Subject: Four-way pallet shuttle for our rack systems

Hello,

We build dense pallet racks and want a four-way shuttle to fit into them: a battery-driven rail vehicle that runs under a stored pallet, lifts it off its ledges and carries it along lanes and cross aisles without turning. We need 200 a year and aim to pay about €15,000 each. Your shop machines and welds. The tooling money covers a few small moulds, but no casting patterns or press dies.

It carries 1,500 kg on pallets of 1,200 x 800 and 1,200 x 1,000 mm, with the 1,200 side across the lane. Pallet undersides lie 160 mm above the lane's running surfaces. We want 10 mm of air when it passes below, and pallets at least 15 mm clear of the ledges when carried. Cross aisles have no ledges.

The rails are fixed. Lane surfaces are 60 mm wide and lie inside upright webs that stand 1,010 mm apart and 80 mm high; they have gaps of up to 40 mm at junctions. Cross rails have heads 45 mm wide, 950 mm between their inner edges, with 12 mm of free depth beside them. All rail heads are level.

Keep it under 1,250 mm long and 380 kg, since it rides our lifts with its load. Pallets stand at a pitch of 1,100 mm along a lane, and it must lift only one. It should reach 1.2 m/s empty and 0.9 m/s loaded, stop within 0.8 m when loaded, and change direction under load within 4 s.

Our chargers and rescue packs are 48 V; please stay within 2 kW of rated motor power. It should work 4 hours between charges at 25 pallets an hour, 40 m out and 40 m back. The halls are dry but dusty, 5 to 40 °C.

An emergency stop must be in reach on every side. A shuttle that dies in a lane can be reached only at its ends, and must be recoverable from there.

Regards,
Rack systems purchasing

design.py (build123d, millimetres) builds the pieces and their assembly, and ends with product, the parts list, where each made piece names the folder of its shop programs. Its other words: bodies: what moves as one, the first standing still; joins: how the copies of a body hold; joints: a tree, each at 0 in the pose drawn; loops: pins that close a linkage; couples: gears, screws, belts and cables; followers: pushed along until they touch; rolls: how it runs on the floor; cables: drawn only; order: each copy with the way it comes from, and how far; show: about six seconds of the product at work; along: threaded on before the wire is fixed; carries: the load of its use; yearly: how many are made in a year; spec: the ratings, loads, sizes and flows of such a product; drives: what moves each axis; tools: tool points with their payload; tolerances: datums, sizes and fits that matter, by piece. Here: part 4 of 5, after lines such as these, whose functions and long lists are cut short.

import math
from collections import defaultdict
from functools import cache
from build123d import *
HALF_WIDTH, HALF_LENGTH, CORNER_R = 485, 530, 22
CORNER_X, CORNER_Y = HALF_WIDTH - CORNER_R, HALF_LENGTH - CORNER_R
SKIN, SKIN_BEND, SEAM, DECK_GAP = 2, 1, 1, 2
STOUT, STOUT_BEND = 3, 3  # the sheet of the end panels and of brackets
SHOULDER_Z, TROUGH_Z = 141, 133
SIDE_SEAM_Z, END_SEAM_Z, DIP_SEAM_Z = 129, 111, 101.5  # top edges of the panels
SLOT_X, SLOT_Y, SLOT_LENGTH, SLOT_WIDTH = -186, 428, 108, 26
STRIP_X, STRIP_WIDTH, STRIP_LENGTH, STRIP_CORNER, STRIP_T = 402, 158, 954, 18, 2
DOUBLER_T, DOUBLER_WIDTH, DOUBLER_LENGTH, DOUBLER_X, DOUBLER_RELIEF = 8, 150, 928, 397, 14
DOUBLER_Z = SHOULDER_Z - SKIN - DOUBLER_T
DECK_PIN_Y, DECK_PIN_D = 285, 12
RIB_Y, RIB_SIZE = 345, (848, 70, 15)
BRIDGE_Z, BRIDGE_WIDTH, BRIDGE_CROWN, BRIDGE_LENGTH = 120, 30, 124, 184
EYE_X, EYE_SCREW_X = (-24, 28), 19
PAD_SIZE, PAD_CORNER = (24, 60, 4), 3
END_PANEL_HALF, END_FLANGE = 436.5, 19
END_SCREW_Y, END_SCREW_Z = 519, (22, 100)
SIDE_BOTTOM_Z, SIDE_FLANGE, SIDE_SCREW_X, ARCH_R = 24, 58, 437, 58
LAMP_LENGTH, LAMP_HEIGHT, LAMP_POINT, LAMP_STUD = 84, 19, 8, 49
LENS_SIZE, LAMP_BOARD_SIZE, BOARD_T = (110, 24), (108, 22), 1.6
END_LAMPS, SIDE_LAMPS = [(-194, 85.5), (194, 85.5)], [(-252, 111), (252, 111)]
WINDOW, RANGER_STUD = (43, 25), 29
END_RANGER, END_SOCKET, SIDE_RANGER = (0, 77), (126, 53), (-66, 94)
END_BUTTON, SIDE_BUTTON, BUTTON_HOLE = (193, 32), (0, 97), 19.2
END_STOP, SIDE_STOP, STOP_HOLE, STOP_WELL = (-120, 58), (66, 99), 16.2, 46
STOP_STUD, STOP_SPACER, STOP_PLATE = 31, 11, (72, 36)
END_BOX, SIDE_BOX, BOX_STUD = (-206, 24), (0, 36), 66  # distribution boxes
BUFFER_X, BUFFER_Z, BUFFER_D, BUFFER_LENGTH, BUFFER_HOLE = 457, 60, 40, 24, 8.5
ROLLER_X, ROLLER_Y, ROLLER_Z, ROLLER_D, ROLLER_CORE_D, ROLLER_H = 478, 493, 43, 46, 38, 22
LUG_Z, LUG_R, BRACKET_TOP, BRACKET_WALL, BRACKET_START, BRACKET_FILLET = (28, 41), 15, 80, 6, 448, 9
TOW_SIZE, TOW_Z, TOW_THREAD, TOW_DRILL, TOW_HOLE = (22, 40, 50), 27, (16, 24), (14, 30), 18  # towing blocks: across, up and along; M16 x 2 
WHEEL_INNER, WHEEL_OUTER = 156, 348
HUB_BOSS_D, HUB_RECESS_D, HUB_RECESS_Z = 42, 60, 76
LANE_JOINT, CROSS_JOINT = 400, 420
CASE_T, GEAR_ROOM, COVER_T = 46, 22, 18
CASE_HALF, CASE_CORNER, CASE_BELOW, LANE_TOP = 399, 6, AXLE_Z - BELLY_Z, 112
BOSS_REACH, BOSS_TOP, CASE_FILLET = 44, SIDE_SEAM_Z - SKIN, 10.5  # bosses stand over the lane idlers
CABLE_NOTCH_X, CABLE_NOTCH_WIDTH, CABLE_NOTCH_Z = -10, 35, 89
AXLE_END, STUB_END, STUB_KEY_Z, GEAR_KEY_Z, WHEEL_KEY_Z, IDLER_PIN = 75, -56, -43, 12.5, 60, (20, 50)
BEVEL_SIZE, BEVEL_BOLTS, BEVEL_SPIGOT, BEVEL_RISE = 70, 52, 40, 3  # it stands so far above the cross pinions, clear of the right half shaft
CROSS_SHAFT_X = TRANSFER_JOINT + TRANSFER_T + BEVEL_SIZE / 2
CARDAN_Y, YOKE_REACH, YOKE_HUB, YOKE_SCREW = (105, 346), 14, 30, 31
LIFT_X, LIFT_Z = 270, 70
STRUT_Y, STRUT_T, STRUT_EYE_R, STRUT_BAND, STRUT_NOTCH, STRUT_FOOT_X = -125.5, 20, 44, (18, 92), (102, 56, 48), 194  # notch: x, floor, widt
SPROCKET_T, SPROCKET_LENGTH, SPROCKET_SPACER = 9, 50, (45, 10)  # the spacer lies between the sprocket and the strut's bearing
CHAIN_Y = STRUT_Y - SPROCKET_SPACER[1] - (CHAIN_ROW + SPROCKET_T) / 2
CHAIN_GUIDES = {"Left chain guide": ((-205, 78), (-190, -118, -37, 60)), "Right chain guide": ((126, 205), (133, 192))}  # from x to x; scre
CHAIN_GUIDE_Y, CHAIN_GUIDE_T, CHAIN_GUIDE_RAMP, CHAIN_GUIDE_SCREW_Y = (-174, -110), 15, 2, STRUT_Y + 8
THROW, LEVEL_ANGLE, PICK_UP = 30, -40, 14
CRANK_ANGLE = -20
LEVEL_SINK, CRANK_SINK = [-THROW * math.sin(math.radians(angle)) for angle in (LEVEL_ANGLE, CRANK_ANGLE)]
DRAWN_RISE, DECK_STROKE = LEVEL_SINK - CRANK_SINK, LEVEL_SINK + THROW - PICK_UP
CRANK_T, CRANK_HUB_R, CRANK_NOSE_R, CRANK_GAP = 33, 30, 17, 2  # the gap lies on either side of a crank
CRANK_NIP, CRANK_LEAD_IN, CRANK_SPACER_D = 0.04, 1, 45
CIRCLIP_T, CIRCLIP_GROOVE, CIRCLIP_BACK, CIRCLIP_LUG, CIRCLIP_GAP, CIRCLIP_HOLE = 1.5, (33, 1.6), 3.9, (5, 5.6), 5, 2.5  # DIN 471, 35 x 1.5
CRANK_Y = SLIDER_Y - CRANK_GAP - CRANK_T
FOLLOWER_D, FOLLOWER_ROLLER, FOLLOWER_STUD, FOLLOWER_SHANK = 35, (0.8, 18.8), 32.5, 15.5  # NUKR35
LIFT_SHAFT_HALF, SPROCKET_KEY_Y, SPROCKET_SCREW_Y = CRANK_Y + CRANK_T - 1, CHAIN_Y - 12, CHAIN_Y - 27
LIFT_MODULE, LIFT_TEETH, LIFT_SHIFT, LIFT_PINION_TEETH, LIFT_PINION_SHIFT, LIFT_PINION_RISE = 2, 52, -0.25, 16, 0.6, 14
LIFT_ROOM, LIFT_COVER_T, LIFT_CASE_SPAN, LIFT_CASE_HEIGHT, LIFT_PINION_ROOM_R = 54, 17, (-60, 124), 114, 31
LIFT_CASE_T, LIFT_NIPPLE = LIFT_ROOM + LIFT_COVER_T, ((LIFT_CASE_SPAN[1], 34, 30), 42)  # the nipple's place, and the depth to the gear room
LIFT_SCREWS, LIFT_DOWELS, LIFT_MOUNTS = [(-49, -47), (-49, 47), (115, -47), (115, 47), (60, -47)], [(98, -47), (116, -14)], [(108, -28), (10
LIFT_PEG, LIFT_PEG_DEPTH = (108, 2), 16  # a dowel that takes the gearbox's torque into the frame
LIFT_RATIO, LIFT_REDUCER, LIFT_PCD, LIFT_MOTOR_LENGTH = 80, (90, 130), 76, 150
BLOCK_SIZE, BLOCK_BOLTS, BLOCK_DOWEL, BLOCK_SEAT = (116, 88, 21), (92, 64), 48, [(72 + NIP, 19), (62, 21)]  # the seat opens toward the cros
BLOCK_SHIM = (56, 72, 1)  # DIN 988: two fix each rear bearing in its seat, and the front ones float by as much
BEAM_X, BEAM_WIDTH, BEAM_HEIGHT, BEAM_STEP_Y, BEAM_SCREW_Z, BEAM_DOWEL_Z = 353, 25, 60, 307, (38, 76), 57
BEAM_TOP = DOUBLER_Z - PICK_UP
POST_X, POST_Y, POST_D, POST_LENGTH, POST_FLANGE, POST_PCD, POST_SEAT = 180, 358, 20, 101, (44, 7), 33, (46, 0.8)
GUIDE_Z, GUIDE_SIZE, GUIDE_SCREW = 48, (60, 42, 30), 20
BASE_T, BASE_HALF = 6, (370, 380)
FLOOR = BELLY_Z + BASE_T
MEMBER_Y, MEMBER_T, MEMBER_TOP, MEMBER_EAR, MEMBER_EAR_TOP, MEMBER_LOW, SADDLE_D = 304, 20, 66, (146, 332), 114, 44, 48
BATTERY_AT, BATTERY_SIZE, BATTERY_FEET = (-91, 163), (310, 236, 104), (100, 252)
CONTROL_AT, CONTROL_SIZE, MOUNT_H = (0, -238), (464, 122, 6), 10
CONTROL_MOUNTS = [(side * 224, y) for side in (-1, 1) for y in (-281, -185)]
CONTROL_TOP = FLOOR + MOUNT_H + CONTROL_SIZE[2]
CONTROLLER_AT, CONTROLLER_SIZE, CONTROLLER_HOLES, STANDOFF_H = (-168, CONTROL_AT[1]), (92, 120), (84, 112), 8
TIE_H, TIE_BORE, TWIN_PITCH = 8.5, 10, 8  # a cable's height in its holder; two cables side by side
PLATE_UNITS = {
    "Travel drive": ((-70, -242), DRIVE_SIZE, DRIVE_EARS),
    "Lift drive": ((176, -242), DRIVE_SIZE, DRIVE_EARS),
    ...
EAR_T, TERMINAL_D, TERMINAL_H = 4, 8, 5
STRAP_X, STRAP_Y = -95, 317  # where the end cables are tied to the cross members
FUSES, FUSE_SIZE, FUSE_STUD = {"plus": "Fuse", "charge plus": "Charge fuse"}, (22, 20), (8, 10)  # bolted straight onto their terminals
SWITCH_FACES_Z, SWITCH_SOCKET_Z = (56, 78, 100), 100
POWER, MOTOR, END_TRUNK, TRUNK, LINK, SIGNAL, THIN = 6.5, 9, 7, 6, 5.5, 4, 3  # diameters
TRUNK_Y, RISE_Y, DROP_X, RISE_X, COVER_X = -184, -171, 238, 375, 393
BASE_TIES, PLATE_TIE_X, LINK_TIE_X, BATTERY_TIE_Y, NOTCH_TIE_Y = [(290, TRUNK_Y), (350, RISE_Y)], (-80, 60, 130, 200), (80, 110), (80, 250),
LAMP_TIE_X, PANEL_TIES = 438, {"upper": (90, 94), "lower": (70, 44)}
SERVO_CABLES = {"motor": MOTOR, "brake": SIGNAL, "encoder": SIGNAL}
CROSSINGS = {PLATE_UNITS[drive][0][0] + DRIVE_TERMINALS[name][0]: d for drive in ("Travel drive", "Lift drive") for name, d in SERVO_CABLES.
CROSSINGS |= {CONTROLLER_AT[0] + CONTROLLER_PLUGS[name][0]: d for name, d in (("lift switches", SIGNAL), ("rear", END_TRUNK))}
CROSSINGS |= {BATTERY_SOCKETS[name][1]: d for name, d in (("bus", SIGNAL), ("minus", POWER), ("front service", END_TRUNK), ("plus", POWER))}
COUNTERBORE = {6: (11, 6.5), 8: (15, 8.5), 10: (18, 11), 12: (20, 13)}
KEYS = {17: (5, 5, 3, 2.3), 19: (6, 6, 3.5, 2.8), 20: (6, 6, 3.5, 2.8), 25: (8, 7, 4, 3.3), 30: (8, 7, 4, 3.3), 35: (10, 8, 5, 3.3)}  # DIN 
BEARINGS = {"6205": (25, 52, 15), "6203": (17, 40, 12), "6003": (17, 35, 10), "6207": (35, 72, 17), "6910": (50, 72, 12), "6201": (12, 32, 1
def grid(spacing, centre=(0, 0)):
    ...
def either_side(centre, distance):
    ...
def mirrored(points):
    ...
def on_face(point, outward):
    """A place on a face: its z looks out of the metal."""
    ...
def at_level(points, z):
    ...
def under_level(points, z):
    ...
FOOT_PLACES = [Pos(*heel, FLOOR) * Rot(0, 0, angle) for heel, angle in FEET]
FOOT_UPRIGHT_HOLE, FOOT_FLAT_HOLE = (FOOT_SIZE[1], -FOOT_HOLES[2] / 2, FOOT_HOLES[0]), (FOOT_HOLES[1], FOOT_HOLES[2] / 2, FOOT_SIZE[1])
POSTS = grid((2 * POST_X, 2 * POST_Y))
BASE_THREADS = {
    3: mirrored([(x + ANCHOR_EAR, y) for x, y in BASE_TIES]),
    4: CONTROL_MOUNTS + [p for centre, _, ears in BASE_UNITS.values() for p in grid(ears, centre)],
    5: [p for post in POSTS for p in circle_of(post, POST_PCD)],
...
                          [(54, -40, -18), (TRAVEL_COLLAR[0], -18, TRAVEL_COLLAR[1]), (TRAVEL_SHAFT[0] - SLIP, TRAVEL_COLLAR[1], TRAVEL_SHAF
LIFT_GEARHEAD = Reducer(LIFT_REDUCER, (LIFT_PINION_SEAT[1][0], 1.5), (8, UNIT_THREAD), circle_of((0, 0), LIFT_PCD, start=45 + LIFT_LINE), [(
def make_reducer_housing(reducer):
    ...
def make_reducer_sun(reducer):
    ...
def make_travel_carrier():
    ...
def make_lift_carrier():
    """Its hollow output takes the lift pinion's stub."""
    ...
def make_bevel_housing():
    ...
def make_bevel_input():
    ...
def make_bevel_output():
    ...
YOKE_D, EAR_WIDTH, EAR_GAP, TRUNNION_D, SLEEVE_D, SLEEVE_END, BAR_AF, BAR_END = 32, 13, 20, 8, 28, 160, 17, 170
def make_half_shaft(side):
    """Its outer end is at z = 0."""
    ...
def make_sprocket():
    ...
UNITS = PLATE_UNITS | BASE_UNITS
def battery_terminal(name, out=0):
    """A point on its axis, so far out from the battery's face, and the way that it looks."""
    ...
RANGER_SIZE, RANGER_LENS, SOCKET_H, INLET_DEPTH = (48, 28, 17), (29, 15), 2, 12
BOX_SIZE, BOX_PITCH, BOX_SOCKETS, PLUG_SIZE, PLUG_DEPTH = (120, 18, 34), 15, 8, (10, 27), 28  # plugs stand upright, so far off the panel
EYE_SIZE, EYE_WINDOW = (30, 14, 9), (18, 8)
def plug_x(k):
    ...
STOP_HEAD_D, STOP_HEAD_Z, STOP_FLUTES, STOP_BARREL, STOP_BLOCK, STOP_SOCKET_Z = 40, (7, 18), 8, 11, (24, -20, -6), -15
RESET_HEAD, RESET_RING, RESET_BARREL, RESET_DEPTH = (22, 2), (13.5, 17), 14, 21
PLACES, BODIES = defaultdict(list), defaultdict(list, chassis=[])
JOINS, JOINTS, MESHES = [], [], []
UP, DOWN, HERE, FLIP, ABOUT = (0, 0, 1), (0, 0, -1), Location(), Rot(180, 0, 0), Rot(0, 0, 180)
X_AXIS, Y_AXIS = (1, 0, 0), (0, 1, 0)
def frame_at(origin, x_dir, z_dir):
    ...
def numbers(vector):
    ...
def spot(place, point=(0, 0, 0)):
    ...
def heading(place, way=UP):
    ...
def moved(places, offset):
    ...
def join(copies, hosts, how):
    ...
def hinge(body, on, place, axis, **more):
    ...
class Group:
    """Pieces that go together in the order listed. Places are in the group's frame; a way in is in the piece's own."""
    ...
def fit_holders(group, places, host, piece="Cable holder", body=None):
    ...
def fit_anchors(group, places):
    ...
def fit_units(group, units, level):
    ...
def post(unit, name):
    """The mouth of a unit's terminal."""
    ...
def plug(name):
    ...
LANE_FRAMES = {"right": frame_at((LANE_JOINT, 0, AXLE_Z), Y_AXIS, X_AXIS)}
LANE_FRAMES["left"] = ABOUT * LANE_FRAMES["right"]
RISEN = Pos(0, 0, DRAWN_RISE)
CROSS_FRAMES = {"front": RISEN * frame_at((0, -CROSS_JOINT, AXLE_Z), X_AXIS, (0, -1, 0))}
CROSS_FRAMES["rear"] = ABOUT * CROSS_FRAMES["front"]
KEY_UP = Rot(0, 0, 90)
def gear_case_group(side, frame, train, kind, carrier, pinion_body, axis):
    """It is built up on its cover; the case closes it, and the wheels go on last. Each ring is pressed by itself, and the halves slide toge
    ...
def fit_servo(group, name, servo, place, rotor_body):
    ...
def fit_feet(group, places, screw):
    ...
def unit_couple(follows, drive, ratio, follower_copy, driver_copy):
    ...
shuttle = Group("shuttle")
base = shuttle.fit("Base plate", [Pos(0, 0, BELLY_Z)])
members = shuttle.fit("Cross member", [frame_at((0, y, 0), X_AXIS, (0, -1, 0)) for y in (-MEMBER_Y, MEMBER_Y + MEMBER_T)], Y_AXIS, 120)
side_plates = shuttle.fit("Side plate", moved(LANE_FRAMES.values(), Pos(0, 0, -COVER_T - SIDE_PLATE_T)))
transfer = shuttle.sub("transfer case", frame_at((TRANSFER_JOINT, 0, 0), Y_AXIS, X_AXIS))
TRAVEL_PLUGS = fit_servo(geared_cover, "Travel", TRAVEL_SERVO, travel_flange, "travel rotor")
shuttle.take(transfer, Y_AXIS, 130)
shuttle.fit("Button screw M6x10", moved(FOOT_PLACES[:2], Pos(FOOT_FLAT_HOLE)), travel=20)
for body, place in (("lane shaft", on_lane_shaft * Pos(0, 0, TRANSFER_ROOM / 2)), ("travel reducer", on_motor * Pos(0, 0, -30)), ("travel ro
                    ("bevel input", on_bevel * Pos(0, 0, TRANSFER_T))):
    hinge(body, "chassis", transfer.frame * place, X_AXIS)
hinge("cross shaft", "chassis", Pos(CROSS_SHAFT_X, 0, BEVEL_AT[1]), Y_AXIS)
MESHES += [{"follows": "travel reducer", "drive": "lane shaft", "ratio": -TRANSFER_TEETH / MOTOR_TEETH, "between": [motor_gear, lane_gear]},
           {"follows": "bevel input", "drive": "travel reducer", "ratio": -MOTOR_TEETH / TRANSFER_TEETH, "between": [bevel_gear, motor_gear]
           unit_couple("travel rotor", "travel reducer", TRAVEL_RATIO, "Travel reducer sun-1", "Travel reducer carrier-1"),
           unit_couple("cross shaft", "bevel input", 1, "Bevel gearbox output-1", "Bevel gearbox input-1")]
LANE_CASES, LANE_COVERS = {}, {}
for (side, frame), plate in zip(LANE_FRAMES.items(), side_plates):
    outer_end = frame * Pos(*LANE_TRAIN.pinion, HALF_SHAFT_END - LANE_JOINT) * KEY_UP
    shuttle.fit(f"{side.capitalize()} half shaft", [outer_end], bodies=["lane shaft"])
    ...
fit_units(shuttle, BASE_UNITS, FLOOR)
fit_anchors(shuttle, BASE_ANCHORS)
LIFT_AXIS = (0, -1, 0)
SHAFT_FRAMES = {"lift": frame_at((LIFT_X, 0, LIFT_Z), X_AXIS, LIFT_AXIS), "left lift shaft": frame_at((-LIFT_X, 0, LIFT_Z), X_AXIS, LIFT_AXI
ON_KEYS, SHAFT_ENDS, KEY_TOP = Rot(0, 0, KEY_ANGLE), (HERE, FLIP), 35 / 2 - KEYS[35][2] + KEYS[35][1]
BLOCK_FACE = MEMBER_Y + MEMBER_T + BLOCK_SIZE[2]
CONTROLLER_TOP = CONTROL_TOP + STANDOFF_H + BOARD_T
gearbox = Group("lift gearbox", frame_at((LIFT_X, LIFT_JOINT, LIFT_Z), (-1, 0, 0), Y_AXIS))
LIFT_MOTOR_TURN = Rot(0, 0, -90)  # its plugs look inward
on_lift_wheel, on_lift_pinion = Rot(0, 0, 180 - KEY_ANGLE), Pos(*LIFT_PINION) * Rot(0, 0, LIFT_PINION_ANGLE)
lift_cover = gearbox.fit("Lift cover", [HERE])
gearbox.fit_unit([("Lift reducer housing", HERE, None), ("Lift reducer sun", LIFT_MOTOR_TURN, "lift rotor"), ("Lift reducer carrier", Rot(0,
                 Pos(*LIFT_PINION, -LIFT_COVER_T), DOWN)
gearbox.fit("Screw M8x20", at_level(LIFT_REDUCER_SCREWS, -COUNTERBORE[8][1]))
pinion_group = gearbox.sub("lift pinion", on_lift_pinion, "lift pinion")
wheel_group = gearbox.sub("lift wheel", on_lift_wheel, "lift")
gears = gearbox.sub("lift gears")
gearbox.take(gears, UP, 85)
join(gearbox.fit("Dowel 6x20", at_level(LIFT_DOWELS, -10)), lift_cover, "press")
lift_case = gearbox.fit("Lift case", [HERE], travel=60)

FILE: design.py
gearbox.fit("Screw M6x30", under_level(LIFT_SCREWS, -LIFT_COVER_T))
gearbox.fit("Grease nipple", [on_face(LIFT_NIPPLE[0], X_AXIS)], travel=10)
lift_flange = Pos(*LIFT_PINION, -LIFT_COVER_T - LIFT_REDUCER[1]) * LIFT_MOTOR_TURN
LIFT_PLUGS = fit_servo(gearbox, "Lift", LIFT_SERVO, lift_flange, "lift rotor")
hinge("lift", "chassis", SHAFT_FRAMES["lift"], LIFT_AXIS, range=[-90 - CRANK_ANGLE, 90 - CRANK_ANGLE])
hinge("left lift shaft", "chassis", SHAFT_FRAMES["left lift shaft"], LIFT_AXIS)
hinge("lift pinion", "chassis", gearbox.frame * on_lift_pinion * Pos(0, 0, LIFT_ROOM / 2), LIFT_AXIS)
hinge("lift rotor", "chassis", gearbox.frame * lift_flange * Pos(0, 0, -50), LIFT_AXIS)

# Both shafts are built on the strut and lowered in together, 1 behind their place. The gearbox slides inward on its keys and the front blocks outward on
# their bearings, which gives the room to do so, and to lift the unit out again.
lift, bodies = Group("lift shafts"), list(SHAFT_FRAMES)
on_shafts = lambda *places: [frame * place for place in places for frame in SHAFT_FRAMES.values()]
key_pair = lambda z: [ON_KEYS * Rot(0, 0, angle) * key_place(35, z) for angle in TWO_KEYS]


def fit_circlips(end, z):
    """One on each shaft, from that end, into the groove whose middle is so far toward it."""
    join(lift.fit("Circlip", on_shafts(end * Pos(0, 0, z - CIRCLIP_T / 2)), travel=round(LIFT_SHAFT_HALF - z + 5), bodies=bodies), shafts, "snap")


strut = lift.fit("Chain strut", [frame_at((0, STRUT_Y, 0), X_AXIS, LIFT_AXIS)])
inner_rings, outer_rings = lift.fit_bearings("6207", on_shafts(Pos(0, 0, -STRUT_Y) * FLIP), DOWN, 20, bodies)
join(outer_rings, strut, "press")
fit_feet(lift, FOOT_PLACES[2:], "Screw M6x16")
shafts = lift.fit("Lift shaft", on_shafts(ON_KEYS), DOWN, 510, bodies)
fit_circlips(FLIP, -SPROCKET_CLIPS[0])
lift.fit("Sprocket spacer", on_shafts(Pos(0, 0, -STRUT_Y)), travel=260, bodies=bodies)
lift.fit("Key 10x8x45", on_shafts(*key_pair(-SPROCKET_KEY_Y)), travel=10, bodies=bodies)
sprockets = lift.fit("Sprocket", on_shafts(Pos(0, 0, -CHAIN_Y) * ON_KEYS), travel=260, bodies=bodies)
fit_circlips(HERE, SPROCKET_CLIPS[1])
lift.fit("Set screw M8x8", on_shafts(ON_KEYS * on_face((KEY_TOP + 8, 0, -SPROCKET_SCREW_Y), X_AXIS)), travel=20, bodies=bodies)
lift.fit("Key 10x8x80", [SHAFT_FRAMES["lift"] * place for place in key_pair(-LIFT_KEY_Y)], travel=10, bodies=["lift"])
lift.take(gearbox, UP, 450)
for end, key_z, shims in zip(SHAFT_ENDS, (CRANK_KEY_Y, -CRANK_KEY_Y), (0, 1)):
    fit_circlips(end, BLOCK_CLIP)
    for body, frame in SHAFT_FRAMES.items():
        block = lift.sub(f"bearing block {len(PLACES['Bearing block']) + 1}", frame * end * Pos(0, 0, BLOCK_FACE))
        ring_z = BLOCK_BEARING_Y - BLOCK_FACE
        block.fit("Bearing block", [HERE])
        block.fit("Bearing shim", [Pos(0, 0, ring_z + LIFT_BEARING_T)] * shims, DOWN, 25)
        inner_rings += block.fit_bearings("6207", [Pos(0, 0, ring_z)], DOWN, 25, [body])[0]
        block.fit("Bearing shim", [Pos(0, 0, ring_z - BLOCK_SHIM[2])] * shims, DOWN, 25)
        lift.take(block, UP, 60)
    lift.fit("Crank spacer", on_shafts(end * Pos(0, 0, CRANK_SPACER_Y)), travel=45, bodies=bodies)
    lift.fit("Key 10x8x28", on_shafts(*key_pair(key_z)), travel=10, bodies=bodies)
    join(lift.fit("Crank", on_shafts(Rot(0, 0, CRANK_ANGLE) * end * Pos(0, 0, CRANK_Y) * FLIP), DOWN, bodies=bodies), shafts, "press")
join(inner_rings + sprockets, shafts, "glue")  # retaining compound against creep: each is at its circlip at once, and may cure there
shuttle.take(lift, UP, 130)
for body, frame in SHAFT_FRAMES.items():
    for end, member in zip(SHAFT_ENDS, members):
        face = frame * end * Pos(0, 0, BLOCK_FACE)
        join(shuttle.fit("Pull dowel", [face * place for place in at_level(either_side((0, 0), BLOCK_DOWEL), -PULL_DOWEL[1])], travel=45), [member], "press")
        shuttle.fit("Screw M10x25", [face * place for place in at_level(grid(BLOCK_BOLTS), -COUNTERBORE[10][1])], travel=45)
        follower = frame * Rot(0, 0, CRANK_ANGLE) * end * Pos(THROW, 0, CRANK_Y + CRANK_T)
        roller = f"cam roller {len(PLACES['Cam follower stud']) + 1}"
        shuttle.fit_unit([("Cam follower stud", HERE, body), ("Cam follower roller", HERE, roller)], follower)
        hinge(roller, body, follower * Pos(0, 0, sum(FOLLOWER_ROLLER) / 2), LIFT_AXIS)
peg = on_face((MEMBER_PEG[0], MEMBER_Y - LIFT_PEG_DEPTH + 1, MEMBER_PEG[1]), Y_AXIS)
join(shuttle.fit("Pull dowel", [peg], travel=45), members[1:], "press")
shuttle.fit("Screw M8x35", [on_face((x, MEMBER_Y + MEMBER_T, z), Y_AXIS) for x, z in MEMBER_GEARBOX])
shuttle.fit("Button screw M6x10", moved(FOOT_PLACES[2:], Pos(FOOT_FLAT_HOLE)), travel=20)
shuttle.form("Chain", frame_at((0, CHAIN_Y, LIFT_Z), X_AXIS, LIFT_AXIS), "threaded")
for piece, (_, screws) in CHAIN_GUIDES.items():  # once the chain is set and the cables lie on the strut, they slide in under the upper strand
    shuttle.fit(piece, [Pos(0, 0, STRUT_BAND[1])], LIFT_AXIS, 70)
    places = at_level([(x, CHAIN_GUIDE_SCREW_Y) for x in screws], STRUT_BAND[1] + CHAIN_GUIDE_T)
    shuttle.fit("Washer M6", places)
    shuttle.fit("Screw M6x30", moved(places, Pos(0, 0, 1.6)))
MESHES += [{"follows": "lift pinion", "drive": "lift", "ratio": -LIFT_TEETH / LIFT_PINION_TEETH, "between": ["Lift pinion-1", "Lift wheel-1"]},
           unit_couple("lift rotor", "lift pinion", LIFT_RATIO, "Lift reducer sun-1", "Lift reducer carrier-1"),
           {"follows": "left lift shaft", "drive": "lift", "between": sprockets[::-1], "belt": "Chain-1"}]

# ---------------------------------------------------------------- Control plate, battery and their cable holders
shuttle.fit("Rubber mount", at_level(CONTROL_MOUNTS, FLOOR), travel=10)
control = shuttle.sub("control plate")
control_plate = control.fit("Control plate", [Pos(*CONTROL_AT, FLOOR + MOUNT_H)])
join(control.fit("Standoff", at_level(STANDOFFS, FLOOR + MOUNT_H), DOWN, 15), control_plate, "press")
fit_units(control, PLATE_UNITS, CONTROL_TOP)
control.fit("Controller board", [Pos(*CONTROLLER_AT, CONTROL_TOP + STANDOFF_H)])
control.fit("Screw M3x6", at_level(STANDOFFS, CONTROLLER_TOP))
link_y, minus_y, plus_y = [post("Lift drive", name)[1] for name in ("link in", "minus in", "plus in")]
for piece, y in (("Twin cable holder", (link_y + minus_y) / 2), ("Cable holder", plus_y)):
    fit_holders(control, at_level([(x, y) for x in LINK_TIE_X], CONTROL_TOP), control_plate, piece)
fit_anchors(control, at_level([(x, TRUNK_Y) for x in PLATE_TIE_X], CONTROL_TOP))
shuttle.take(control, UP, 125)
shuttle.fit("Screw M4x10", at_level(CONTROL_MOUNTS, CONTROL_TOP))
BATTERY_PLACE, BATTERY_TOP = Pos(*BATTERY_AT, FLOOR), FLOOR + BATTERY_SIZE[2]
battery = shuttle.fit("Battery", [BATTERY_PLACE], travel=125)
shuttle.fit("Button screw M6x10", at_level(grid(BATTERY_FEET, BATTERY_AT), FLOOR + EAR_T), travel=125)
for name, fuse in FUSES.items():
    shuttle.fit(fuse, [BATTERY_PLACE * on_face(*battery_terminal(name))], travel=FUSE_STUD[1] + 2)
BATTERY_TIES = list(zip((plug("rear")[0], STRAP_X + TWIN_PITCH / 2), BATTERY_TIE_Y))
fit_holders(shuttle, moved(at_level(BATTERY_TIES, BATTERY_TOP), KEY_UP), battery)
fit_holders(shuttle, [Pos(STRAP_X, end * STRAP_Y, MEMBER_TOP) * KEY_UP for end in (-1, 1)], members, "Twin cable holder")
for side, hand in (("right", 1), ("left", -1)):
    fit_holders(shuttle, [Pos(hand * COVER_X, RISE_Y, LANE_TOP)], LANE_COVERS[side])
    fit_holders(shuttle, [Pos(hand * LAMP_TIE_X, y, LANE_TOP) * KEY_UP for y in (-WHEEL_INNER, WHEEL_INNER)], LANE_CASES[side])

# ---------------------------------------------------------------- Lift frame with the cross cases
CARRIER = "wheel change"
LOOPS = [{"between": [CARRIER, "cam roller 1"], "type": "slot", "along": list(X_AXIS), "axis": list(Y_AXIS),
          "at": spot(PLACES["Cam follower roller"][0], (0, 0, sum(FOLLOWER_ROLLER) / 2))}]
JOINTS.append({"name": CARRIER, "type": "slide", "on": "chassis", "moves": CARRIER, "at": [POST_X, POST_Y, GUIDE_Z], "axis": list(UP),
               "range": [CRANK_SINK - THROW, CRANK_SINK + THROW]})
shuttle.fit("Guide post", at_level(POSTS, FLOOR - POST_SEAT[1]))
shuttle.fit("Button screw M5x12", at_level(BASE_THREADS[5], FLOOR - POST_SEAT[1] + POST_FLANGE[1]), travel=20)
for k, (x, y) in enumerate(POSTS, 1):
    guide = shuttle.sub(f"guide {k}", RISEN * Pos(x, y, GUIDE_Z + GUIDE_SIZE[2] / 2) * (HERE if y > 0 else ABOUT), CARRIER)
    block = guide.fit("Guide block", [HERE])
    join(guide.fit("Guide bush", [Pos(0, 0, -GUIDE_BUSH[2])]), block, "press")
    shuttle.take(guide, UP, 85)
SLIDERS = [(frame * Pos(0, 0, -COVER_T), Slider(hand), piece) for frame in CROSS_FRAMES.values() for hand, piece in ((1, "Right slider"), (-1, "Left slider"))]
sliders = []
for face, layout, piece in SLIDERS:
    sliders += shuttle.fit(piece, [face], bodies=[CARRIER])
    shuttle.fit("Screw M8x25", [face * place for place in at_level(layout.guide_screws, -COUNTERBORE[8][1])], bodies=[CARRIER])
for side, turn in (("right", HERE), ("left", ABOUT)):
    beam = shuttle.sub(f"{side} lift beam", RISEN * turn * frame_at((BEAM_X, 0, BEAM_TOP), Y_AXIS, X_AXIS), CARRIER)
    bar = beam.fit("Lift beam", [HERE])
    join(beam.fit("Deck bush", [on_face((end * DECK_PIN_Y, -DECK_BUSH[2], 0), Y_AXIS) for end in (-1, 1)]), bar, "press")
    shuttle.take(beam, Y_AXIS, 100)
for (face, layout, _), plate in zip(SLIDERS, sliders):
    for piece, point, depth in zip(("Dowel 8x20", "Dowel 8x30"), layout.dowels, (10, 30)):
        join(shuttle.fit(piece, [face * Pos(*point, -depth)], bodies=[CARRIER]), [plate], "press")
    shuttle.fit("Screw M12x50", [face * place for place in at_level(layout.beam_screws, -COUNTERBORE[12][1])], travel=60, bodies=[CARRIER])  # class 10.9, 100 N m

for (side, frame), train, hand in zip(CROSS_FRAMES.items(), (FRONT_TRAIN, REAR_TRAIN), (1, -1)):
    inner, outer = [frame * Pos(x, train.pinion[1], y - CROSS_JOINT) * KEY_UP for x, y in zip((hand * CROSS_SHAFT_X, train.pinion[0]), CARDAN_Y)]
    inner = Pos(0, 0, BEVEL_RISE - DRAWN_RISE) * inner  # the bevel gearbox stays on the chassis
    spider_a, bar, sleeve, spider_b, pinion_body = [f"{side} {part}" for part in ("inner spider", "bar", "sleeve", "outer spider", "pinion")]
    far = inner.inverse() * outer
    rise, aside, reach = far.position
    tilt = Rot(0, math.degrees(math.atan2(rise, reach)), 0)
    skew, upright = tilt * Rot(-math.degrees(math.atan2(aside, math.hypot(rise, reach))), 0, 0), heading(inner * tilt, X_AXIS)
    shuttle.fit_unit([("Universal yoke", HERE, "cross shaft"), ("Universal spider", tilt, spider_a), ("Universal bar", skew * FLIP * KEY_UP, bar),
                      ("Universal sleeve", far * skew * KEY_UP, sleeve), ("Universal spider", far * tilt, spider_b), ("Universal yoke", far * FLIP, pinion_body)], inner)
    shuttle.steps[-1] = {"put": shuttle.steps[-1]["put"], "path": [heading(inner, (0, 0, 32)), heading(inner * skew, (0, 0, 330))]}  # in along its own axis, then onto the bevel gearbox
    hinge(spider_a, "cross shaft", inner, X_AXIS)
    hinge(bar, spider_a, inner, upright)
    JOINTS.append({"name": sleeve, "type": "slide", "on": bar, "moves": sleeve, "at": spot(inner * skew, (0, 0, BAR_END - 40)), "axis": heading(inner * skew), "range": [-1, 5]})
    hinge(spider_b, sleeve, outer, upright)
    hinge(pinion_body, CARRIER, frame * Pos(*train.pinion, GEAR_ROOM / 2), Y_AXIS)
    LOOPS += [{"between": [spider_b, pinion_body], "at": spot(outer, (0, s * (EAR_GAP / 2 + 2), 0)), "axis": list(X_AXIS)} for s in (-1, 1)]
    case_group, case, cover = gear_case_group(side, frame, train, side.capitalize(), CARRIER, pinion_body, Y_AXIS)
    shuttle.take(case_group, UP, 60)
    shuttle.fit("Screw M8x75", [frame * place for place in at_level(train.bolts, CASE_T)], travel=80, bodies=[CARRIER])
    over_key = on_face((17 / 2 - KEYS[17][2] + KEYS[17][1] + 5, 0, -YOKE_SCREW), X_AXIS)
    shuttle.fit("Set screw M5x5", [inner * over_key, outer * FLIP * over_key], travel=10, bodies=["cross shaft", pinion_body])
    fit_holders(shuttle, [RISEN * Pos(CABLE_NOTCH_X, -hand * y, CABLE_NOTCH_Z) * KEY_UP for y in NOTCH_TIE_Y], cover + case, "Twin cable holder", CARRIER)

# ---------------------------------------------------------------- Corner brackets and guide rollers
# The towing blocks slide in from the ends, past the cross wheels, and are screwed on before the brackets cover their screws.
tow_front = frame_at((0, TOW_Y, TOW_Z), (-1, 0, 0), Y_AXIS)
shuttle.fit("Towing block", [turn * tow_front * Pos(s * TOW_X, 0, 0) for turn in (HERE, ABOUT) for s in (-1, 1)], travel=60)
shuttle.fit("Screw M8x25", [frame * place for frame in LANE_FRAMES.values() for place in at_level(LANE_TOW_SCREWS, CASE_T - COUNTERBORE[8][1])])
for side, turn in (("right", HERE), ("left", ABOUT)):
    for hand, piece in ((1, "Right corner bracket"), (-1, "Left corner bracket")):
        foot, name = turn * Pos(ROLLER_X, hand * ROLLER_Y, LUG_Z[0]), f"guide roller {len(PLACES['Roller pin']) + 1}"
        *screws, dowel, _ = [foot * on_face(mouth, outward) * FLIP for _, mouth, outward in bracket_holes(hand)]
        join(shuttle.fit("Dowel 6x20", [dowel * Pos(0, 0, BRACKET_WALL - 20)]), LANE_CASES[side], "press")
        corner = shuttle.sub(f"corner {name[-1]}", foot)
        corner.fit(piece, [HERE])
        corner.fit("Roller pin", [HERE], DOWN)
        corner.fit("Roller spacer", [Pos(0, 0, LUG_T)])
        roller = corner.sub(name, Pos(0, 0, ROLLER_Z - LUG_Z[0]), name)  # the core lies on its top face while the bearing is pressed in by its outer ring
        core = roller.fit("Roller core", [HERE])
        join(roller.form("Roller tyre", HERE, "poured"), core, "overmould")
        roller.fit("Roller washer", [Pos(0, 0, ROLLER_SEAT)], DOWN, 20, ["chassis"])
        _, outer_ring = roller.fit_bearings("6201", [Pos(0, 0, ROLLER_SEAT - BEARINGS["6201"][2])], DOWN, 15, ["chassis"])
        join(outer_ring, core, "press")
        corner.take(roller)
        corner.fit("Screw M6x12", [Pos(0, 0, ROLLER_BEARING_TOP + 1.6)])
        shuttle.take(corner, X_AXIS)
        shuttle.fit("Screw M8x25", moved(screws, Pos(0, 0, BRACKET_WALL)))
        hinge(name, "chassis", foot * Pos(0, 0, ROLLER_BEARING_Z + 5), UP)

# ---------------------------------------------------------------- Panels
END_FRAMES = {"front": frame_at((0, -HALF_LENGTH, 0), X_AXIS, (0, -1, 0))}
END_FRAMES["rear"] = ABOUT * END_FRAMES["front"]
SIDE_FRAMES = {"right": frame_at((HALF_WIDTH, 0, 0), Y_AXIS, X_AXIS)}
SIDE_FRAMES["left"] = ABOUT * SIDE_FRAMES["right"]
STOP_FACE = -SKIN - STOP_SPACER


def panel_group(name, frame, piece, back, lamps, ranger, box, button, sockets=(), long_studs=()):
    """Lamps, sensor, sockets and the distribution box sit on studs that are welded to the panel's back, which lies at z = back."""
    group = Group(name, frame)
    sheet = group.fit(piece, [HERE])
    studs = lambda centres, distance: [p for centre in centres for p in either_side(centre, distance)]
    lamp_studs, case_studs = studs(lamps, LAMP_STUD), studs([ranger, *sockets], RANGER_STUD) + studs([box], BOX_STUD)
    join(group.fit("Weld stud M3x8", under_level(lamp_studs + case_studs, back), travel=10), sheet, "weld")
    if long_studs:
        join(group.fit("Weld stud M3x20", under_level(long_studs, back), travel=10), sheet, "weld")
    group.fit("Lamp lens", at_level(lamps, back), DOWN, 15)
    group.fit("Lamp board", at_level(lamps, back - SKIN - BOARD_T), DOWN, 15)
    group.fit_unit([("Range sensor", HERE, None), ("Range sensor lens", HERE, None)], *under_level([ranger], back), travel=15)
    group.fit("Service socket", under_level(sockets, back), travel=15)
    group.fit("Distribution box", under_level([box], back), travel=15)
    group.fit("Nut M3", under_level(lamp_studs, back - SKIN - BOARD_T) + under_level(case_studs, back - EAR_T), travel=10)
    kind, at = button
    housing, light = group.fit_unit([(kind, HERE, None), (f"{kind} ring", Pos(0, 0, RESET_HEAD[1] - 1), None)], Pos(*at))
    join([light], [housing], "press")  # button and ring are sold as one
    group.fit(f"{kind} nut", under_level([at], back), travel=25)
    return group, sheet


def fit_stop_button(group, place):
    group.fit("Stop button", [place])
    group.fit("Stop button nut", [place * Pos(0, 0, -STOUT) * FLIP], travel=15)
    group.fit("Stop button contacts", [place], DOWN, 15)


for side, frame in END_FRAMES.items():
    panel, sheet = panel_group(f"{side} panel", frame, "End panel", -STOUT, END_LAMPS, END_RANGER, END_BOX, ("Power button", END_BUTTON), [END_SOCKET])
    fit_holders(panel, under_level(mirrored(PANEL_TIES.values()), -STOUT), sheet)
    fit_stop_button(panel, Pos(*END_STOP))
    flanges = [on_face((s * END_PANEL_HALF, z, END_SCREW_Y - HALF_LENGTH), (s, 0, 0)) for s in (-1, 1) for z in END_SCREW_Z]
    join(panel.fit("Clinch nut", moved(flanges, Pos(0, 0, -STOUT) * FLIP), travel=5), sheet, "press")
    shuttle.take(panel, UP, 50)
    shuttle.fit("Button screw M5x16", [frame * place * Pos(0, 0, CASE_T - TIP_Z) for place in flanges], travel=20)
for side, frame in SIDE_FRAMES.items():
    shuttle.fit("Pillar", [LANE_FRAMES[side] * place for place in at_level(LANE_PILLARS, CASE_T)], travel=15)
    studs = either_side(SIDE_STOP, STOP_STUD)
    panel, _ = panel_group(f"{side} panel", frame, "Side panel", -SKIN, SIDE_LAMPS, SIDE_RANGER, SIDE_BOX, ("Reset button", SIDE_BUTTON), long_studs=studs)
    panel.fit("Stop spacer", under_level(studs, -SKIN), travel=25)
    panel.fit("Stop plate", under_level([SIDE_STOP], STOP_FACE), travel=15)
    panel.fit("Nut M3", under_level(studs, STOP_FACE - STOUT), travel=10)
    fit_stop_button(panel, Pos(*SIDE_STOP, STOP_FACE))
    shuttle.take(panel, UP, 70)
    shuttle.fit("Button screw M5x12", [frame * on_face((y, SIDE_SEAM_Z, SIDE_SCREW_X - HALF_WIDTH), Y_AXIS) for y in BOSS_Y], travel=20)
for x, y in grid((2 * BUFFER_X, 2 * HALF_LENGTH)):
    shuttle.fit_unit([("Buffer", HERE, None), ("Buffer plate", HERE, None)], on_face((x, y, BUFFER_Z), (0, y, 0)), travel=15)
PAD_X, PADS = LANE_JOINT + 2 + PAD_SIZE[0] / 2, [(-RIB_Y, LANE_TOP), (0, BOSS_TOP), (RIB_Y, LANE_TOP)]  # under both ribs, and under the doubler's middle
for side, turn in (("right", HERE), ("left", ABOUT)):
    join(shuttle.fit("Deck pad", [turn * Pos(PAD_X, y, z) for y, z in PADS], travel=10), LANE_CASES[side], "glue")

# ---------------------------------------------------------------- Deck
DECK = "pallet lift"
deck = Group("deck", HERE, DECK)
pan = deck.fit("Deck pan", [HERE])
for turn in (HERE, ABOUT):
    nose = deck.fit("Deck nose", [turn], (0, 1, 1), 60)
    for hand, piece in ((1, "Right deck corner"), (-1, "Left deck corner")):
        corner = deck.fit(piece, [turn * Pos(hand * CORNER_X, CORNER_Y, END_SEAM_Z + DECK_GAP)], (hand, 1, 0))
        join(corner + corner, nose + pan, "weld")
    join(nose, pan, "weld")
doublers = deck.fit("Doubler", [turn * Pos(DOUBLER_X, 0, DOUBLER_Z) for turn in (HERE, ABOUT)], DOWN)
bridges = [Pos(SLOT_X, end * SLOT_Y, BRIDGE_Z) for end in (-1, 1)]
ribs = deck.fit("Deck rib", at_level(grid((0, 2 * RIB_Y)), DOUBLER_Z), DOWN)
join(doublers + ribs + deck.fit("Sensor bridge", bridges, DOWN), pan, "weld")
for rib in ribs:
    join([rib, rib], doublers, "weld")
for turn, doubler in zip((HERE, ABOUT), doublers):
    join(deck.fit("Deck pin", [turn * Pos(DOUBLER_X + x, y, DOUBLER_Z + DOUBLER_T) * FLIP for x, y in DOUBLER_PINS], travel=10), [doubler], "press")
    join(deck.fit("Tread strip", [turn * Pos(STRIP_X, 0, SHOULDER_Z)], travel=10), pan, "glue")

for bridge, turn in zip(bridges, (ABOUT, HERE)):  # the sensors go in through the deck's slots
    for x in EYE_X:
        deck.fit_unit([("Pallet sensor", HERE, None), ("Pallet sensor window", Pos(0, 0, EYE_SIZE[2]), None)], bridge * Pos(x, 0, STOUT) * turn)
    deck.fit("Screw M3x5", [bridge * place for place in at_level(BRIDGE_THREADS, STOUT + SKIN)])
shuttle.take(deck, UP, 60)
JOINTS.append({"name": DECK, "type": "slide", "on": "chassis", "moves": DECK, "at": [BEAM_X, DECK_PIN_Y, BEAM_TOP], "axis": list(UP),
               "range": [0, DECK_STROKE], "lifts_off": True})

DRIVEN_WHEEL, DRIVEN_IDLER = "right wheel 3", "right idler 3"
for mesh in MESHES:
    if mesh["follows"] in (DRIVEN_WHEEL, DRIVEN_IDLER):
        mesh.update(follows=mesh["drive"], drive=mesh["follows"], ratio=1 / mesh["ratio"], between=mesh["between"][::-1])


# ================================================================ Harness
CABLES = []
RED, BLACK, ORANGE, GREY = "red plastic", "black rubber", "orange plastic", "grey plastic"
# Heights of the runs in their holders
ON_BASE, ON_PLATE, ON_MEMBER, ON_BATTERY, ON_CASE, IN_NOTCH = [z + TIE_H for z in (FLOOR, CONTROL_TOP, MEMBER_TOP, BATTERY_TOP, LANE_TOP, CABLE_NOTCH_Z)]
OVER_BOARD, STRUT_REAR = CONTROLLER_TOP + 20, STRUT_Y + STRUT_T


def run(diameter, corners, body="chassis"):
    """The points of a straight-laid run whose corners are bent at three diameters."""
    points = [Vector(*corner) for corner in corners]
    ways = [(b - a).normalized() for a, b in zip(points, points[1:])]
    through = [(points[0], ways[0])]
    for corner, before, after in zip(points[1:], ways, ways[1:]):
        setback = 3 * diameter * math.tan(math.radians(before.get_angle(after)) / 2)
        through += [(corner - before * setback, before), (corner + after * setback, after)]
    through.append((points[-1], ways[-1]))
    return [[body, numbers(point), numbers(way)] for k, (point, way) in enumerate(through) if not k or (point - through[k - 1][0]).length > 0.5]


def flexing(diameter, finish, *runs):
    """Runs of (body, corners), with a free bow from each to the next."""
    CABLES.append({"d": diameter, "finish": finish, "through": [point for body, corners in runs for point in run(diameter, corners, body)]})


def cable(diameter, finish, *corners):
    flexing(diameter, finish, ("chassis", corners))


def above(point, z):
    return point[0], point[1], z


def arch(diameter, finish, start, end, z, *via):
    cable(diameter, finish, start, above(start, z), *[above(point, z) for point in via], above(end, z), end)


def battery_socket(name):
    return spot(BATTERY_PLACE, battery_terminal(name, TERMINAL_H + (FUSE_SIZE[1] if name in FUSES else 0))[0])


def on_strut(x, y):
    """A point in line with the groove at that x."""
    return x, y, STRUT_BAND[1] + CROSSINGS[x] / 2


def over_strut(x, z, fall=18):
    """From that height down into a chain guide's groove."""
    return [(x, STRUT_REAR + fall, z), on_strut(x, STRUT_REAR)]


def down_to(end):
    return [on_strut(*end[:2]), end]


# 48 V. What passes the front universal shaft lies under it, tied to the control plate.
for finish, pole, end in ((RED, "plus", post("Isolator", "in")), (BLACK, "minus", post("Travel drive", "minus"))):
    start = battery_socket(pole)
    cable(POWER, finish, start, *over_strut(*start[::2]), *down_to(end))
arch(POWER, RED, post("Isolator", "out"), post("Contactor", "in"), 105)
arch(POWER, RED, post("Contactor", "out"), post("Travel drive", "plus"), 105)
cable(POWER, RED, post("Contactor", "second out"), post("Lift drive", "plus in"))
cable(POWER, BLACK, post("Travel drive", "minus out"), post("Lift drive", "minus in"))
arch(SIGNAL, RED, post("Contactor", "in"), post("Converter", "plus"), 98)
arch(SIGNAL, BLACK, post("Travel drive", "minus tap"), post("Converter", "minus"), 82)
for finish, pole in ((RED, "plus"), (BLACK, "minus")):
    cable(POWER, finish, post("Charging block", pole), post("Charge contactor", f"{pole} in"))
for diameter, finish, name in ((POWER, RED, "charge plus"), (POWER, BLACK, "charge minus"), (SIGNAL, GREY, "coil")):
    start, end = post("Charge contactor", name), battery_socket(name)
    cable(diameter, finish, start, above(start, end[2]), end)

# Motors, brakes and encoders
for section, travel_plug, lift_plug in zip(SERVO_PLUGS, TRAVEL_PLUGS, LIFT_PLUGS):
    diameter, finish = SERVO_CABLES[section], ORANGE if section == "motor" else BLACK
    (x, y, z), end = spot(travel_plug), post("Travel drive", section)
    cable(diameter, finish, (x, y, z), (end[0], y, z), *over_strut(end[0], z), *down_to(end))
    (x, y, z), end = spot(lift_plug), post("Lift drive", section)
    cable(diameter, finish, (x, y, z), (x, STRUT_REAR + 38, z), on_strut(end[0], STRUT_REAR + 6), *down_to(end))

# 24 V, bus and stop circuit
arch(SIGNAL, GREY, post("Converter", "control"), plug("supply"), 95)
arch(SIGNAL, GREY, post("Converter", "relay"), post("Safety relay", "supply"), 114)
arch(SIGNAL, GREY, post("Contactor", "coil and mirror"), post("Safety relay", "coil and mirror"), 119)
arch(SIGNAL, GREY, post("Travel drive", "stop"), post("Safety relay", "drives"), 109)
arch(SIGNAL, GREY, plug("safety relay"), post("Safety relay", "chain"), 104)
arch(SIGNAL, GREY, plug("code reader"), post("Code reader", "signal"), 80, (-130, -299))
arch(SIGNAL, GREY, plug("drives"), post("Travel drive", "bus"), 83)
cable(LINK, GREY, post("Travel drive", "link out"), post("Lift drive", "link in"))
arch(THIN, BLACK, plug("aerial"), post("Aerial", "signal"), 47)
start = battery_socket("bus")
cable(SIGNAL, GREY, start, *over_strut(*start[::2], 35), *down_to(plug("battery")))
((switch_x, switch_y), switch_size, _), beside_strut = UNITS["Lift switches"], STRUT_REAR + 6
cable(SIGNAL, GREY, (switch_x, switch_y - switch_size[1] / 2 - 2, SWITCH_SOCKET_Z), (switch_x, beside_strut, SWITCH_SOCKET_Z), on_strut(plug("lift switches")[0], beside_strut),
      *down_to(plug("lift switches")))

# On the panels: x along the face, y up, z outward
BACKS = {END_BOX: -STOUT, SIDE_BOX: -SKIN}  # the inner face of the panel that each box is on
END_PLANE, SIDE_PLANE, TIED_PLANE, BOW_PLANE = -STOUT - PLUG_DEPTH, -SKIN - PLUG_DEPTH, -STOUT - TIE_H, -49
LAMP_BACK, RANGER_BACK = SKIN + BOARD_T, RANGER_SIZE[2] + SOCKET_H


def into_box(box, k, height):
    """From that height straight down into a plug."""
    return [(box[0] + plug_x(k), y, BACKS[box] - PLUG_DEPTH) for y in (height, box[1] + BOX_SIZE[1] / 2 + PLUG_SIZE[1])]


def on_panel(frame, corners):
    return [spot(frame, corner) for corner in corners]


def lead(frame, box, device, depth, plane, *corners):
    """From the back of a device, which stands that far off its panel."""
    cable(THIN, BLACK, *on_panel(frame, [(*device, BACKS[box] - depth), (*device, plane), *corners]))


def stop_lead(frame, stop, face, corners):
    """Out and back, each with both channels."""
    x, z = stop[0] - STOP_BLOCK[0] / 2 - SOCKET_H, face + STOP_SOCKET_Z
    for aside, finish in ((-THIN / 2, RED), (THIN / 2, GREY)):
        cable(THIN, finish, *on_panel(frame, [(x, stop[1] - aside, z), (corners[0][0] + aside, stop[1] - aside, z)]), *on_panel(frame * Pos(aside, 0), corners))


def through_ties(row, k, rise=0, out=0):
    """Along an end panel through one row of its holders, and over to a plug."""
    x, y = PANEL_TIES[row]
    return [(x + 30, y + rise, TIED_PLANE - out), (-x - 30, y + rise, TIED_PLANE - out), (-x - 75, y + rise, END_PLANE), *into_box(END_BOX, k, y + rise)]


# Each end has a trunk and a service cable. They cross the cross case in its notch, far from its wheels, and hang in a bow on either side of it.
(front_x, front_y, _), (rear_x, _, _), service = plug("front"), plug("rear"), battery_socket("front service")
between_plugs, behind_battery = (plug("drives")[1] + plug("supply")[1]) / 2, BATTERY_AT[1] + BATTERY_SIZE[1] / 2 + 12
left_x, right_x = STRAP_X - TWIN_PITCH / 2, STRAP_X + TWIN_PITCH / 2
TO_MEMBERS = {
    "front": ([plug("front"), (front_x, front_y, ON_MEMBER), (front_x, between_plugs, ON_MEMBER), (left_x, between_plugs, ON_MEMBER)],
              [service, *over_strut(*service[::2]), on_strut(service[0], CHAIN_GUIDE_Y[0] - 6), (service[0], -215, ON_MEMBER), (service[0], -292, ON_MEMBER), (right_x, -292, ON_MEMBER)]),
    "rear": ([*down_to(plug("rear"))[::-1], on_strut(rear_x, STRUT_REAR + 3), (rear_x, -60, ON_BATTERY), (rear_x, BATTERY_TIE_Y[0] + 20, ON_BATTERY),
              (right_x, BATTERY_TIE_Y[1] - 20, ON_BATTERY), (right_x, behind_battery, ON_BATTERY), (right_x, behind_battery, ON_MEMBER)], [battery_socket("rear service")]),
}
inlet_x, SAG = END_SOCKET[0] + RANGER_SIZE[0] / 2 + TERMINAL_H, 18
TO_PANEL = ([(END_BOX[0] + 10, IN_NOTCH - SAG, BOW_PLANE), (END_BOX[0] - 12, IN_NOTCH, BOW_PLANE), *into_box(END_BOX, 0, IN_NOTCH)],
            [(inlet_x - 5, IN_NOTCH - SAG, BOW_PLANE), (inlet_x + 15, IN_NOTCH, BOW_PLANE), (inlet_x + 45, IN_NOTCH, BOW_PLANE), (inlet_x + 45, END_SOCKET[1], BOW_PLANE), (inlet_x + 17, END_SOCKET[1], END_PLANE),
             (inlet_x, END_SOCKET[1], END_PLANE)])
for (side, frame), hand in zip(END_FRAMES.items(), (1, -1)):
    for to_member, to_panel, way, finish in zip(TO_MEMBERS[side], TO_PANEL, (-1, 1), (GREY, ORANGE)):
        x = hand * CABLE_NOTCH_X + way * TWIN_PITCH / 2
        in_notch = [(x, IN_NOTCH, CROSS_JOINT - COVER_T - HALF_LENGTH), (x, IN_NOTCH, BOW_PLANE), (x + way * 20, IN_NOTCH - SAG, BOW_PLANE)]
        strap = to_member[-1][0]
        bow = [((STRAP_X + CABLE_NOTCH_X) / 2 + along, -hand * (BASE_HALF[1] - 20 - way * TWIN_PITCH / 2), ON_MEMBER - SAG) for along in (-2, 2)]
        flexing(END_TRUNK, finish, ("chassis", [*to_member, (strap, -hand * (STRAP_Y + 5), ON_MEMBER)]), ("chassis", bow), (CARRIER, on_panel(RISEN * frame, in_notch)),
                ("chassis", on_panel(frame, to_panel)))
    lead(frame, END_BOX, END_LAMPS[1], LAMP_BACK, -16, *through_ties("upper", 3))
    lead(frame, END_BOX, END_LAMPS[0], LAMP_BACK, END_PLANE, *into_box(END_BOX, 4, 70))
    lead(frame, END_BOX, END_RANGER, RANGER_BACK, END_PLANE, *into_box(END_BOX, 5, 90))
    (tie_x, tie_z), past_stop = PANEL_TIES["lower"], END_STOP[0] - 18
    lead(frame, END_BOX, END_BUTTON, RESET_DEPTH - STOUT, END_PLANE - 2, (tie_x + 40, END_BUTTON[1], TIED_PLANE), (tie_x + 15, tie_z, TIED_PLANE), (-tie_x - 15, tie_z, TIED_PLANE),
         (-tie_x - 35, tie_z, END_PLANE), (past_stop, tie_z, END_PLANE), (past_stop, 86, END_PLANE), *into_box(END_BOX, 6, 86))
    stop_lead(frame, END_STOP, 0, [*[(END_BOX[0] + plug_x(7), y, END_PLANE + 18.5) for y in (70, 82)], *into_box(END_BOX, 7, 82)])
    for k, x, plane in zip((1, 2), EYE_X, (-37, -41)):  # these hang from the deck in a loop that opens as it rises
        x, top = hand * (SLOT_X + x), BRIDGE_Z + STOUT + EYE_SIZE[2] / 2
        on_deck = [(x, top, SLOT_Y + EYE_SIZE[1] / 2 + SOCKET_H - HALF_LENGTH), (x, top, plane), (x + 15, top, plane)]
        to_box = [(x - 10, 72, plane), *into_box(END_BOX, k, 72)] if x < 0 else through_ties("upper", k, 2.7, 3 * (k - 1.5))
        flexing(THIN, BLACK, (DECK, on_panel(frame, on_deck)), ("chassis", on_panel(frame, to_box)))

# The side trunks run under a lift shaft and its beam, and up behind a lane case. Above the wheels the lamps' leads are tied to the case's top.
TO_BASE = {"right": [(-108, TRUNK_Y, OVER_BOARD), (-96, TRUNK_Y, ON_PLATE), (DROP_X, TRUNK_Y, ON_PLATE), (DROP_X + 25, TRUNK_Y, ON_BASE)],
           "left": [(-DROP_X, TRUNK_Y, OVER_BOARD), (-DROP_X, TRUNK_Y, ON_BASE)]}
for (side, frame), hand, k in zip(SIDE_FRAMES.items(), (1, -1), (1, 5)):
    up_the_case = [(hand * (x + way * 12), y, ON_BASE) for (x, y), way in zip(BASE_TIES, (1, -1))]
    up_the_case += [(hand * x, RISE_Y, z) for x, z in ((RISE_X, ON_BASE), (RISE_X, ON_CASE), (COVER_X + 10, ON_CASE))]
    cable(TRUNK, GREY, plug(side), above(plug(side), OVER_BOARD), *TO_BASE[side], *up_the_case, *on_panel(frame, [(-hand * 115, ON_CASE, SIDE_PLANE), *into_box(SIDE_BOX, k, ON_CASE)]))
    lead(frame, SIDE_BOX, SIDE_RANGER, RANGER_BACK, SIDE_PLANE, *into_box(SIDE_BOX, 0, 80))
    lead(frame, SIDE_BOX, SIDE_BUTTON, RESET_DEPTH - SKIN, SIDE_PLANE, *into_box(SIDE_BOX, 3, 80))
    stop_lead(frame, SIDE_STOP, STOP_FACE, into_box(SIDE_BOX, 6, 80))
    for lamp, way, k in zip(SIDE_LAMPS, (-1, 1), (2, 4)):
        tied, over_trunk = LAMP_TIE_X - HALF_WIDTH, ON_CASE + (TRUNK + THIN) / 2
        path = [(WHEEL_INNER + 50, ON_CASE, SIDE_PLANE), (WHEEL_INNER + 25, ON_CASE, tied), (WHEEL_INNER - 8, ON_CASE, tied), (WHEEL_INNER - 22, over_trunk, tied),
                (WHEEL_INNER - 44, over_trunk, SIDE_PLANE)]
        lead(frame, SIDE_BOX, lamp, LAMP_BACK, SIDE_PLANE, *[(way * x, y, z) for x, y, z in path], *into_box(SIDE_BOX, k, over_trunk))


def copies(name, piece):
    return [place * piece for place in PLACES[name]]


if __name__ == "__main__":
    assembly = Compound(children=[
        *copies("Base plate", make_base_plate()),  # Base plate
        *copies("Cross member", make_cross_member()),  # Cross member
        *copies("Side plate", make_side_plate()),  # Side plate
        *copies("Transfer case", make_transfer_case()),  # Transfer case
        *copies("Bevel gearbox housing", make_bevel_housing()),  # Bevel gearbox housing
        *copies("Bevel gearbox input", make_bevel_input()),  # Bevel gearbox input
        *copies("Bevel gearbox output", make_bevel_output()),  # Bevel gearbox output
        *copies("Screw M6x20", make_cap_screw(6, 20)),  # Screw M6x20
        *copies("Transfer gear", make_transfer_gear()),  # Transfer gear
        *copies("Gear end washer", ring(6.6, 26, 2)),  # Gear end washer
        *copies("Screw M6x12", make_cap_screw(6, 12)),  # Screw M6x12
        *copies("Transfer shaft", make_transfer_shaft()),  # Transfer shaft
        *copies("Key 5x5x25", make_key(17, 25)),  # Key 5x5x25
        *copies("Bearing 6003 inner ring", make_inner_ring("6003")),  # Bearing 6003 inner ring
        *copies("Bearing 6003 outer ring", make_outer_ring("6003")),  # Bearing 6003 outer ring
        *copies("Key 5x5x20", make_key(17, 20)),  # Key 5x5x20
        *copies("Dowel 6x20", make_pin(6, 20)),  # Dowel 6x20
        *copies("Transfer cover", make_transfer_cover()),  # Transfer cover
        *copies("Travel reducer housing", make_reducer_housing(TRAVEL_GEARHEAD)),  # Travel reducer housing
        *copies("Travel reducer sun", make_reducer_sun(TRAVEL_GEARHEAD)),  # Travel reducer sun
        *copies("Travel reducer carrier", make_travel_carrier()),  # Travel reducer carrier
        *copies("Screw M6x16", make_cap_screw(6, 16)),  # Screw M6x16
        *copies("Motor gear", make_motor_gear()),  # Motor gear
        *copies("Set screw M6x6", make_set_screw(6, 6)),  # Set screw M6x6
        *copies("Travel motor stator", make_servo_section(TRAVEL_SERVO, "motor")),  # Travel motor stator
        *copies("Travel motor brake", make_servo_section(TRAVEL_SERVO, "brake")),  # Travel motor brake
        *copies("Travel motor encoder", make_servo_section(TRAVEL_SERVO, "encoder")),  # Travel motor encoder
        *copies("Travel motor rotor", make_servo_rotor(TRAVEL_SERVO)),  # Travel motor rotor
        *copies("Screw M6x50", make_cap_screw(6, 50)),  # Screw M6x50
        *copies("Angle foot", make_angle_foot()),  # Angle foot
        *copies("Screw M6x55", make_cap_screw(6, 55)),  # Screw M6x55
        *copies("Right half shaft", make_half_shaft("right")),  # Right half shaft
        *copies("Dowel 8x20", make_pin(8, 20)),  # Dowel 8x20
        *copies("Lane cover", make_lane_cover()),  # Lane cover
        *copies("Bearing 6205 inner ring", make_inner_ring("6205")),  # Bearing 6205 inner ring
        *copies("Bearing 6205 outer ring", make_outer_ring("6205")),  # Bearing 6205 outer ring
        *copies("Bearing 6203 inner ring", make_inner_ring("6203")),  # Bearing 6203 inner ring
        *copies("Bearing 6203 outer ring", make_outer_ring("6203")),  # Bearing 6203 outer ring
        *copies("Axle", make_axle()),  # Axle
        *copies("Key 8x7x18", make_key(30, 18)),  # Key 8x7x18
        *copies("Wheel gear", make_wheel_gear()),  # Wheel gear
        *copies("Idler pin", make_pin(*IDLER_PIN)),  # Idler pin
        *copies("Thrust washer", ring(20.1, 35, 1)),  # Thrust washer
        *copies("Idler", make_idler()),  # Idler
        *copies("Needle bearing cup", make_needle_cup()),  # Needle bearing cup
        *copies("Needle bearing needles", make_needles()),  # Needle bearing needles
        *copies("Pinion", make_pinion()),  # Pinion
        *copies("Bearing NJ206 inner ring", make_roller_inner_ring("NJ206")),  # Bearing NJ206 inner ring
        *copies("Bearing NJ206 outer ring", make_roller_outer_ring("NJ206")),  # Bearing NJ206 outer ring
        *copies("Bearing NJ205 inner ring", make_roller_inner_ring("NJ205")),  # Bearing NJ205 inner ring
        *copies("Bearing NJ205 outer ring", make_roller_outer_ring("NJ205")),  # Bearing NJ205 outer ring
        *copies("Lane case", make_lane_case()),  # Lane case
        *copies("Grease nipple", make_grease_nipple_nipple()),  # Grease nipple
        *copies("Axle seal", make_seal(HUB_BOSS_D, 55, 7)),  # Axle seal
        *copies("Pinion seal", make_seal(17, 30, 5)),  # Pinion seal
        *copies("Key 8x7x25", make_key(30, 25)),  # Key 8x7x25
        *copies("Wheel hub", make_wheel_hub()),  # Wheel hub
        *copies("Tread", make_tread()),  # Tread
        *copies("Wheel end washer", ring(10.5, 40, 4)),  # Wheel end washer
        *copies("Screw M10x20", make_cap_screw(10, 20)),  # Screw M10x20
        *copies("Hub cap", make_hub_cap()),  # Hub cap
        *copies("Screw M8x75", make_cap_screw(8, 75)),  # Screw M8x75
        *copies("Set screw M5x5", make_set_screw(5, 5)),  # Set screw M5x5
        *copies("Left half shaft", make_half_shaft("left")),  # Left half shaft
        *copies("Lift cover", make_lift_cover()),  # Lift cover
        *copies("Lift reducer housing", make_reducer_housing(LIFT_GEARHEAD)),  # Lift reducer housing
        *copies("Lift reducer sun", make_reducer_sun(LIFT_GEARHEAD)),  # Lift reducer sun
        *copies("Lift reducer carrier", make_lift_carrier()),  # Lift reducer carrier
        *copies("Screw M8x20", make_cap_screw(8, 20)),  # Screw M8x20
        *copies("Lift pinion", make_lift_pinion()),  # Lift pinion
        *copies("Key 8x7x45", make_key(25, 45)),  # Key 8x7x45
        *copies("Lift wheel", make_lift_wheel()),  # Lift wheel
        *copies("Bearing 6910 inner ring", make_inner_ring("6910")),  # Bearing 6910 inner ring
        *copies("Bearing 6910 outer ring", make_outer_ring("6910")),  # Bearing 6910 outer ring
        *copies("Lift case", make_lift_case()),  # Lift case
        *copies("Screw M6x30", make_cap_screw(6, 30)),  # Screw M6x30
        *copies("Lift motor stator", make_servo_section(LIFT_SERVO, "motor")),  # Lift motor stator
        *copies("Lift motor brake", make_servo_section(LIFT_SERVO, "brake")),  # Lift motor brake
        *copies("Lift motor encoder", make_servo_section(LIFT_SERVO, "encoder")),  # Lift motor encoder
        *copies("Lift motor rotor", make_servo_rotor(LIFT_SERVO)),  # Lift motor rotor
        *copies("Lift shaft", make_lift_shaft()),  # Lift shaft
        *copies("Key 10x8x45", make_key(35, 45)),  # Key 10x8x45
        *copies("Sprocket", make_sprocket()),  # Sprocket
        *copies("Set screw M8x8", make_set_screw(8, 8)),  # Set screw M8x8
        *copies("Key 10x8x80", make_key(35, 80)),  # Key 10x8x80
        *copies("Key 10x8x28", make_key(35, 28)),  # Key 10x8x28
        *copies("Bearing block", make_bearing_block()),  # Bearing block
        *copies("Bearing 6207 inner ring", make_inner_ring("6207")),  # Bearing 6207 inner ring
        *copies("Bearing 6207 outer ring", make_outer_ring("6207")),  # Bearing 6207 outer ring
        *copies("Chain strut", make_chain_strut()),  # Chain strut
        *copies("Circlip", make_circlip()),  # Circlip
        *copies("Sprocket spacer", ring(35, *SPROCKET_SPACER)),  # Sprocket spacer
        *copies("Crank spacer", ring(35, CRANK_SPACER_D, CRANK_Y - CRANK_SPACER_Y)),  # Crank spacer
        *copies("Bearing shim", ring(*BLOCK_SHIM)),  # Bearing shim
        *copies("Crank", make_crank()),  # Crank
        *copies("Pull dowel", make_pull_dowel()),  # Pull dowel
        *copies("Screw M10x25", make_cap_screw(10, 25)),  # Screw M10x25
